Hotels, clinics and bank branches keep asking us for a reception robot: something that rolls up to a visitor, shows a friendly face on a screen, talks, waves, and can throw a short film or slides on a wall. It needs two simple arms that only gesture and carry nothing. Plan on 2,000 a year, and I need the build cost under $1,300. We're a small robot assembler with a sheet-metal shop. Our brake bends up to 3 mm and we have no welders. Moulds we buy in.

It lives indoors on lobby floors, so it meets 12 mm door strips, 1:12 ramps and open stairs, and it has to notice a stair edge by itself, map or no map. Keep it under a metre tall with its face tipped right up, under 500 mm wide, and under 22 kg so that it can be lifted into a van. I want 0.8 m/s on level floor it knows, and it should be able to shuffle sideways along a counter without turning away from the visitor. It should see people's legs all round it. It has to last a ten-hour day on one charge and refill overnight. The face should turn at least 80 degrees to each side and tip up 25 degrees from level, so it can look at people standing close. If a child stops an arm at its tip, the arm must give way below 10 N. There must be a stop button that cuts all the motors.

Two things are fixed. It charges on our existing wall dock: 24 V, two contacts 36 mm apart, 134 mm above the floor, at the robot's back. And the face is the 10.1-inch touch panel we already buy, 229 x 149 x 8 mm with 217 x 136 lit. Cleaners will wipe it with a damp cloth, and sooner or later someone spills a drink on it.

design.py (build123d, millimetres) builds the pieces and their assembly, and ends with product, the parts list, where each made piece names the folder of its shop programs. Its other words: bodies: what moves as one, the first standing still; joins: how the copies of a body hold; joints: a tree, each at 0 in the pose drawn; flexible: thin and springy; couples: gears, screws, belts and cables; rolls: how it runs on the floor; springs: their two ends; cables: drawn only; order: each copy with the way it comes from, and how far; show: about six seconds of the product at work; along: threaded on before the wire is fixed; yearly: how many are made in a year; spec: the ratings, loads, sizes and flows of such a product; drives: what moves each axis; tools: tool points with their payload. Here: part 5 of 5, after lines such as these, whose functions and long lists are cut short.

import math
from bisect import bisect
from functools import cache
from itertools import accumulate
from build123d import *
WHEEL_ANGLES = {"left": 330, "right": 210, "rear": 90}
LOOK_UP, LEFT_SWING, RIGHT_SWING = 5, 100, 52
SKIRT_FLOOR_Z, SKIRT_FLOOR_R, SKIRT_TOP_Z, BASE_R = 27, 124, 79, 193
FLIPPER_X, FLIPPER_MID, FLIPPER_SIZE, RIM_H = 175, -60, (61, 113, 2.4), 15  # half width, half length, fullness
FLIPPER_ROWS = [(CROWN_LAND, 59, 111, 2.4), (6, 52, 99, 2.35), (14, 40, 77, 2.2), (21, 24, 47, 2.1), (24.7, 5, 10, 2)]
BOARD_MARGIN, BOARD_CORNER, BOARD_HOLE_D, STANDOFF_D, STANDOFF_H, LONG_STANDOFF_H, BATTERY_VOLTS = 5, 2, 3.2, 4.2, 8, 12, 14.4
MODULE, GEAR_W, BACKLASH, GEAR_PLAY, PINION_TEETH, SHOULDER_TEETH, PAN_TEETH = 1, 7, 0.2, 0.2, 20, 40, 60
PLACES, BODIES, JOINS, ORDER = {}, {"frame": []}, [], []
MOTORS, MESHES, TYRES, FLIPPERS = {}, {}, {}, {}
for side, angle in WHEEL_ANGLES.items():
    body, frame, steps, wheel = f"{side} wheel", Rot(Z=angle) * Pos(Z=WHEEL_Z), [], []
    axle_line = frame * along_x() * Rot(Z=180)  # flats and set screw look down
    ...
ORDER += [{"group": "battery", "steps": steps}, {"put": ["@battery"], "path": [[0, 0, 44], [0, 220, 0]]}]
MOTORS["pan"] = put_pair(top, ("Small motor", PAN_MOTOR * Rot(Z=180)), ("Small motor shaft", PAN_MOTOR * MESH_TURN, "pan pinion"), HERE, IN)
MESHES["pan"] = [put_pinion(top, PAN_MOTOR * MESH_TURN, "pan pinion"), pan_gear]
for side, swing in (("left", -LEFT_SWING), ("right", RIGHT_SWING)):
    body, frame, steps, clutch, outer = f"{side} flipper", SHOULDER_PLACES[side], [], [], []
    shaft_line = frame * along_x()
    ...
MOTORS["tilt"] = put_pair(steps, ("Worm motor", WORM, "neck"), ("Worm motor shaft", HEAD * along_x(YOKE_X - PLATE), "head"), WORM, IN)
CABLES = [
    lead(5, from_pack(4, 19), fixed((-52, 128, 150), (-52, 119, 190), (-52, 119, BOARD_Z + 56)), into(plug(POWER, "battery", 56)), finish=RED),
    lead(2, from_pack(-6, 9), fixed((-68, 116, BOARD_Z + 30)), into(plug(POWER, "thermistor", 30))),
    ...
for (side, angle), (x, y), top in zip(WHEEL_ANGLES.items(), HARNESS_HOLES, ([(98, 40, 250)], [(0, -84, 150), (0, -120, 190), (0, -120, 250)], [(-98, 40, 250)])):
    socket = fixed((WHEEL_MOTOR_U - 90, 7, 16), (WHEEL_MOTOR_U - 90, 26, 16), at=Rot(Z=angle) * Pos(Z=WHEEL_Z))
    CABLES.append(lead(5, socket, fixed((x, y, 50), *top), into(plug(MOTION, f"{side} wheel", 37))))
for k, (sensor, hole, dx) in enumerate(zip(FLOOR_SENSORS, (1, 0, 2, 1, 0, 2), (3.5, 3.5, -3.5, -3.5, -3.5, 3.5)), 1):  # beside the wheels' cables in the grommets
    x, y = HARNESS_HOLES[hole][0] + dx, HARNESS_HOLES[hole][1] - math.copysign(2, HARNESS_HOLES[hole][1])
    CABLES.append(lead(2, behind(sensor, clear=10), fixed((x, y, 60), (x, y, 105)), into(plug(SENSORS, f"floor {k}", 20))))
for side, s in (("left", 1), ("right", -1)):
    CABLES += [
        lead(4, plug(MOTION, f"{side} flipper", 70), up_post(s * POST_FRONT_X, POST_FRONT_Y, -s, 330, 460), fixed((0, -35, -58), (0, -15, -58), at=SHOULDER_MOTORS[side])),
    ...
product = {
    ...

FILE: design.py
    "couples": [
        {"follows": "pan pinion", "drive": "pan", "ratio": -PAN_TEETH / PINION_TEETH, "between": MESHES["pan"]},
        *({"follows": f"{side} pinion", "drive": f"{side} flipper", "ratio": -SHOULDER_TEETH / PINION_TEETH, "between": MESHES[f"{side} flipper"]} for side in FLIPPERS),
    ],
    # On the wheels' inner rows of rollers the centre of mass, 275 high, lies 66 inside the line between two wheels: it would tip at 2.4 m/s2, on a 1:12 ramp at 1.5.
    # So the controller speeds up and brakes at 1.2 m/s2, by the encoders, also after a stop. It eases that on a slope, which the sensor board's accelerometer reads,
    # turns back from one over 1:12, and takes a sill at 0.3 m/s, where it has a third of the energy that tips it. The wheels' peak torque is for climbing the sill.
    # It turns by 30 degrees first, so that no wheel meets the sill broadside, on its small rollers.
    # The floor sensors see an edge or a sill 167 before a wheel going ahead, and 108 any other way; a reading too near, too far or missing counts as an edge.
    # On floor that it hasn't mapped it keeps to 0.5 and 0.35 m/s, and with 50 ms of delay stands in 129 and 69. It goes 0.8 m/s only on floor mapped as level.
    "drives": [
        *({"joint": f"{side} wheel", "by": MOTORS[f"{side} wheel"], "rated": 1.2, "peak": 2.5, "speed": 930} for side in WHEEL_ANGLES),
        {"joint": "pan", "by": MOTORS["pan"], "rated": 1.0, "peak": 1.2, "speed": 75},
        {"joint": "tilt", "by": MOTORS["tilt"], "rated": 2, "peak": 3, "speed": 30},
        *({"joint": f"{side} flipper", "by": MOTORS[f"{side} flipper"], "rated": 0.7, "peak": 1, "speed": 90} for side in FLIPPERS),
    ],
    "tools": [{"on": f"Flipper tip-{k}", "at": [round(v, 1) for v in (place * Pos(0, FLIPPER_MID - FLIPPER_ROWS[0][2], RIM_H)).position], "payload_kg": 0}
              for k, place in enumerate(FLIPPERS.values(), 1)],  # the flippers only gesture
    "rolls": {"along": [0, -1, 0], "wheels": [[joint, tyre] for joint, tyre in TYRES.items()]},
    # Rails and what hangs on them:
    #   battery, 14.4 V (12 to 16.8), 20 A fuse; its minus is tied to the chassis by the green wire; the robot goes home at 13.4 V
    #   dock, 24 V, 5 A fuse and a suppressor diode: through diodes, so the contacts are dead off the dock, to the system rail and to the charger: 3 A, 16.8 V, ending at 0.3 A
    #     after about 7.5 hours, watched by the pack's thermistor and cut by the controller after 10; the rangers' receivers find the dock's beacon
    #   system rail, 12 to 23.5 V: from the dock, or else from the battery through a 10 A fuse and a transistor, through the power switch to both converters
    #   relay rail, 14.4 V, 0.08 A: from the battery through a 1 A fuse and a transistor that the system rail turns on, to the gate drivers and the stop button
    #   motor rail, 14.4 V, 16 A peak, pulsed down to 12 V: through the stop relay, whose coil runs through the stop button, so the button cuts all seven drives,
    #     and then through two transistors, which charge the rail at 2.7 A once the contact has closed, and cut it a second time half a second after a stop;
    #     the controller reads the voltage behind each, and arms the relay again only when both have fallen and it is told to on the screen
    #     3 wheel motors, 7 A peak each and 12 A together: a 35 A MOSFET bridge with a shunt and its amplifier each on the motion board, 5 mm cable with 2 x 1 mm2 and the encoder's 4 wires
    #     pan, tilt and 2 flipper motors, 1 A peak each: a DRV8871 each, 4 mm cable with 2 x 0.35 mm2 and the encoder's 4 wires
    #     no brakes: the controller is told of a stop and brakes by shorting the wheel motors in pulses, then keeps them shorted; the tilt worm locks itself
    #   5 V, 3 A, from the motion board's converter: its controller, 7 encoders, 2 home and 2 angle sensors, 2 flipper lamps, 2 presence sensors,
    #     and through the sensor board its accelerometer, 6 floor sensors, 3 chest sensors and the chain of 12 rangers
    #   12 V, 5 A for 50 W of loads, from the power board's wide-range converter up the spindle: the computer, which feeds display, cameras, fill light,
    #     microphones, projector with its fan, ear lamps, ear speakers and woofer, and talks to the motion board over the 3.3 V serial lead;
    #     the woofer's lead comes down the spindle with the head's, and is plugged into the speaker box from behind
    # The projector's blower sends its 15 W out through the duct. The 1.5 l/s that it draws in at the neck take the head's other 12 W, at about 4 K over the room.
    "cables": CABLES,
    "order": ORDER,
    "show": [
        {"move": {"roll": 300, "left flipper": -LEFT_SWING, "right flipper": -RIGHT_SWING}, "seconds": 1.5},
        {"light": True, "move": {"pan": 50, "tilt": 18, "left flipper": 40}, "seconds": 1.5},
        {"move": {"pan": -50, "left flipper": -60, "right flipper": 85}, "seconds": 1.8},
        {"move": {"pan": 0, "tilt": 0, "left flipper": 0, "right flipper": 0}, "seconds": 1.2},
    ],
    "spec": {"size": [430, 2 * BASE_R, 850], "grams": 19000, "volts": BATTERY_VOLTS, "watts": 26, "run_hours": 10},
}
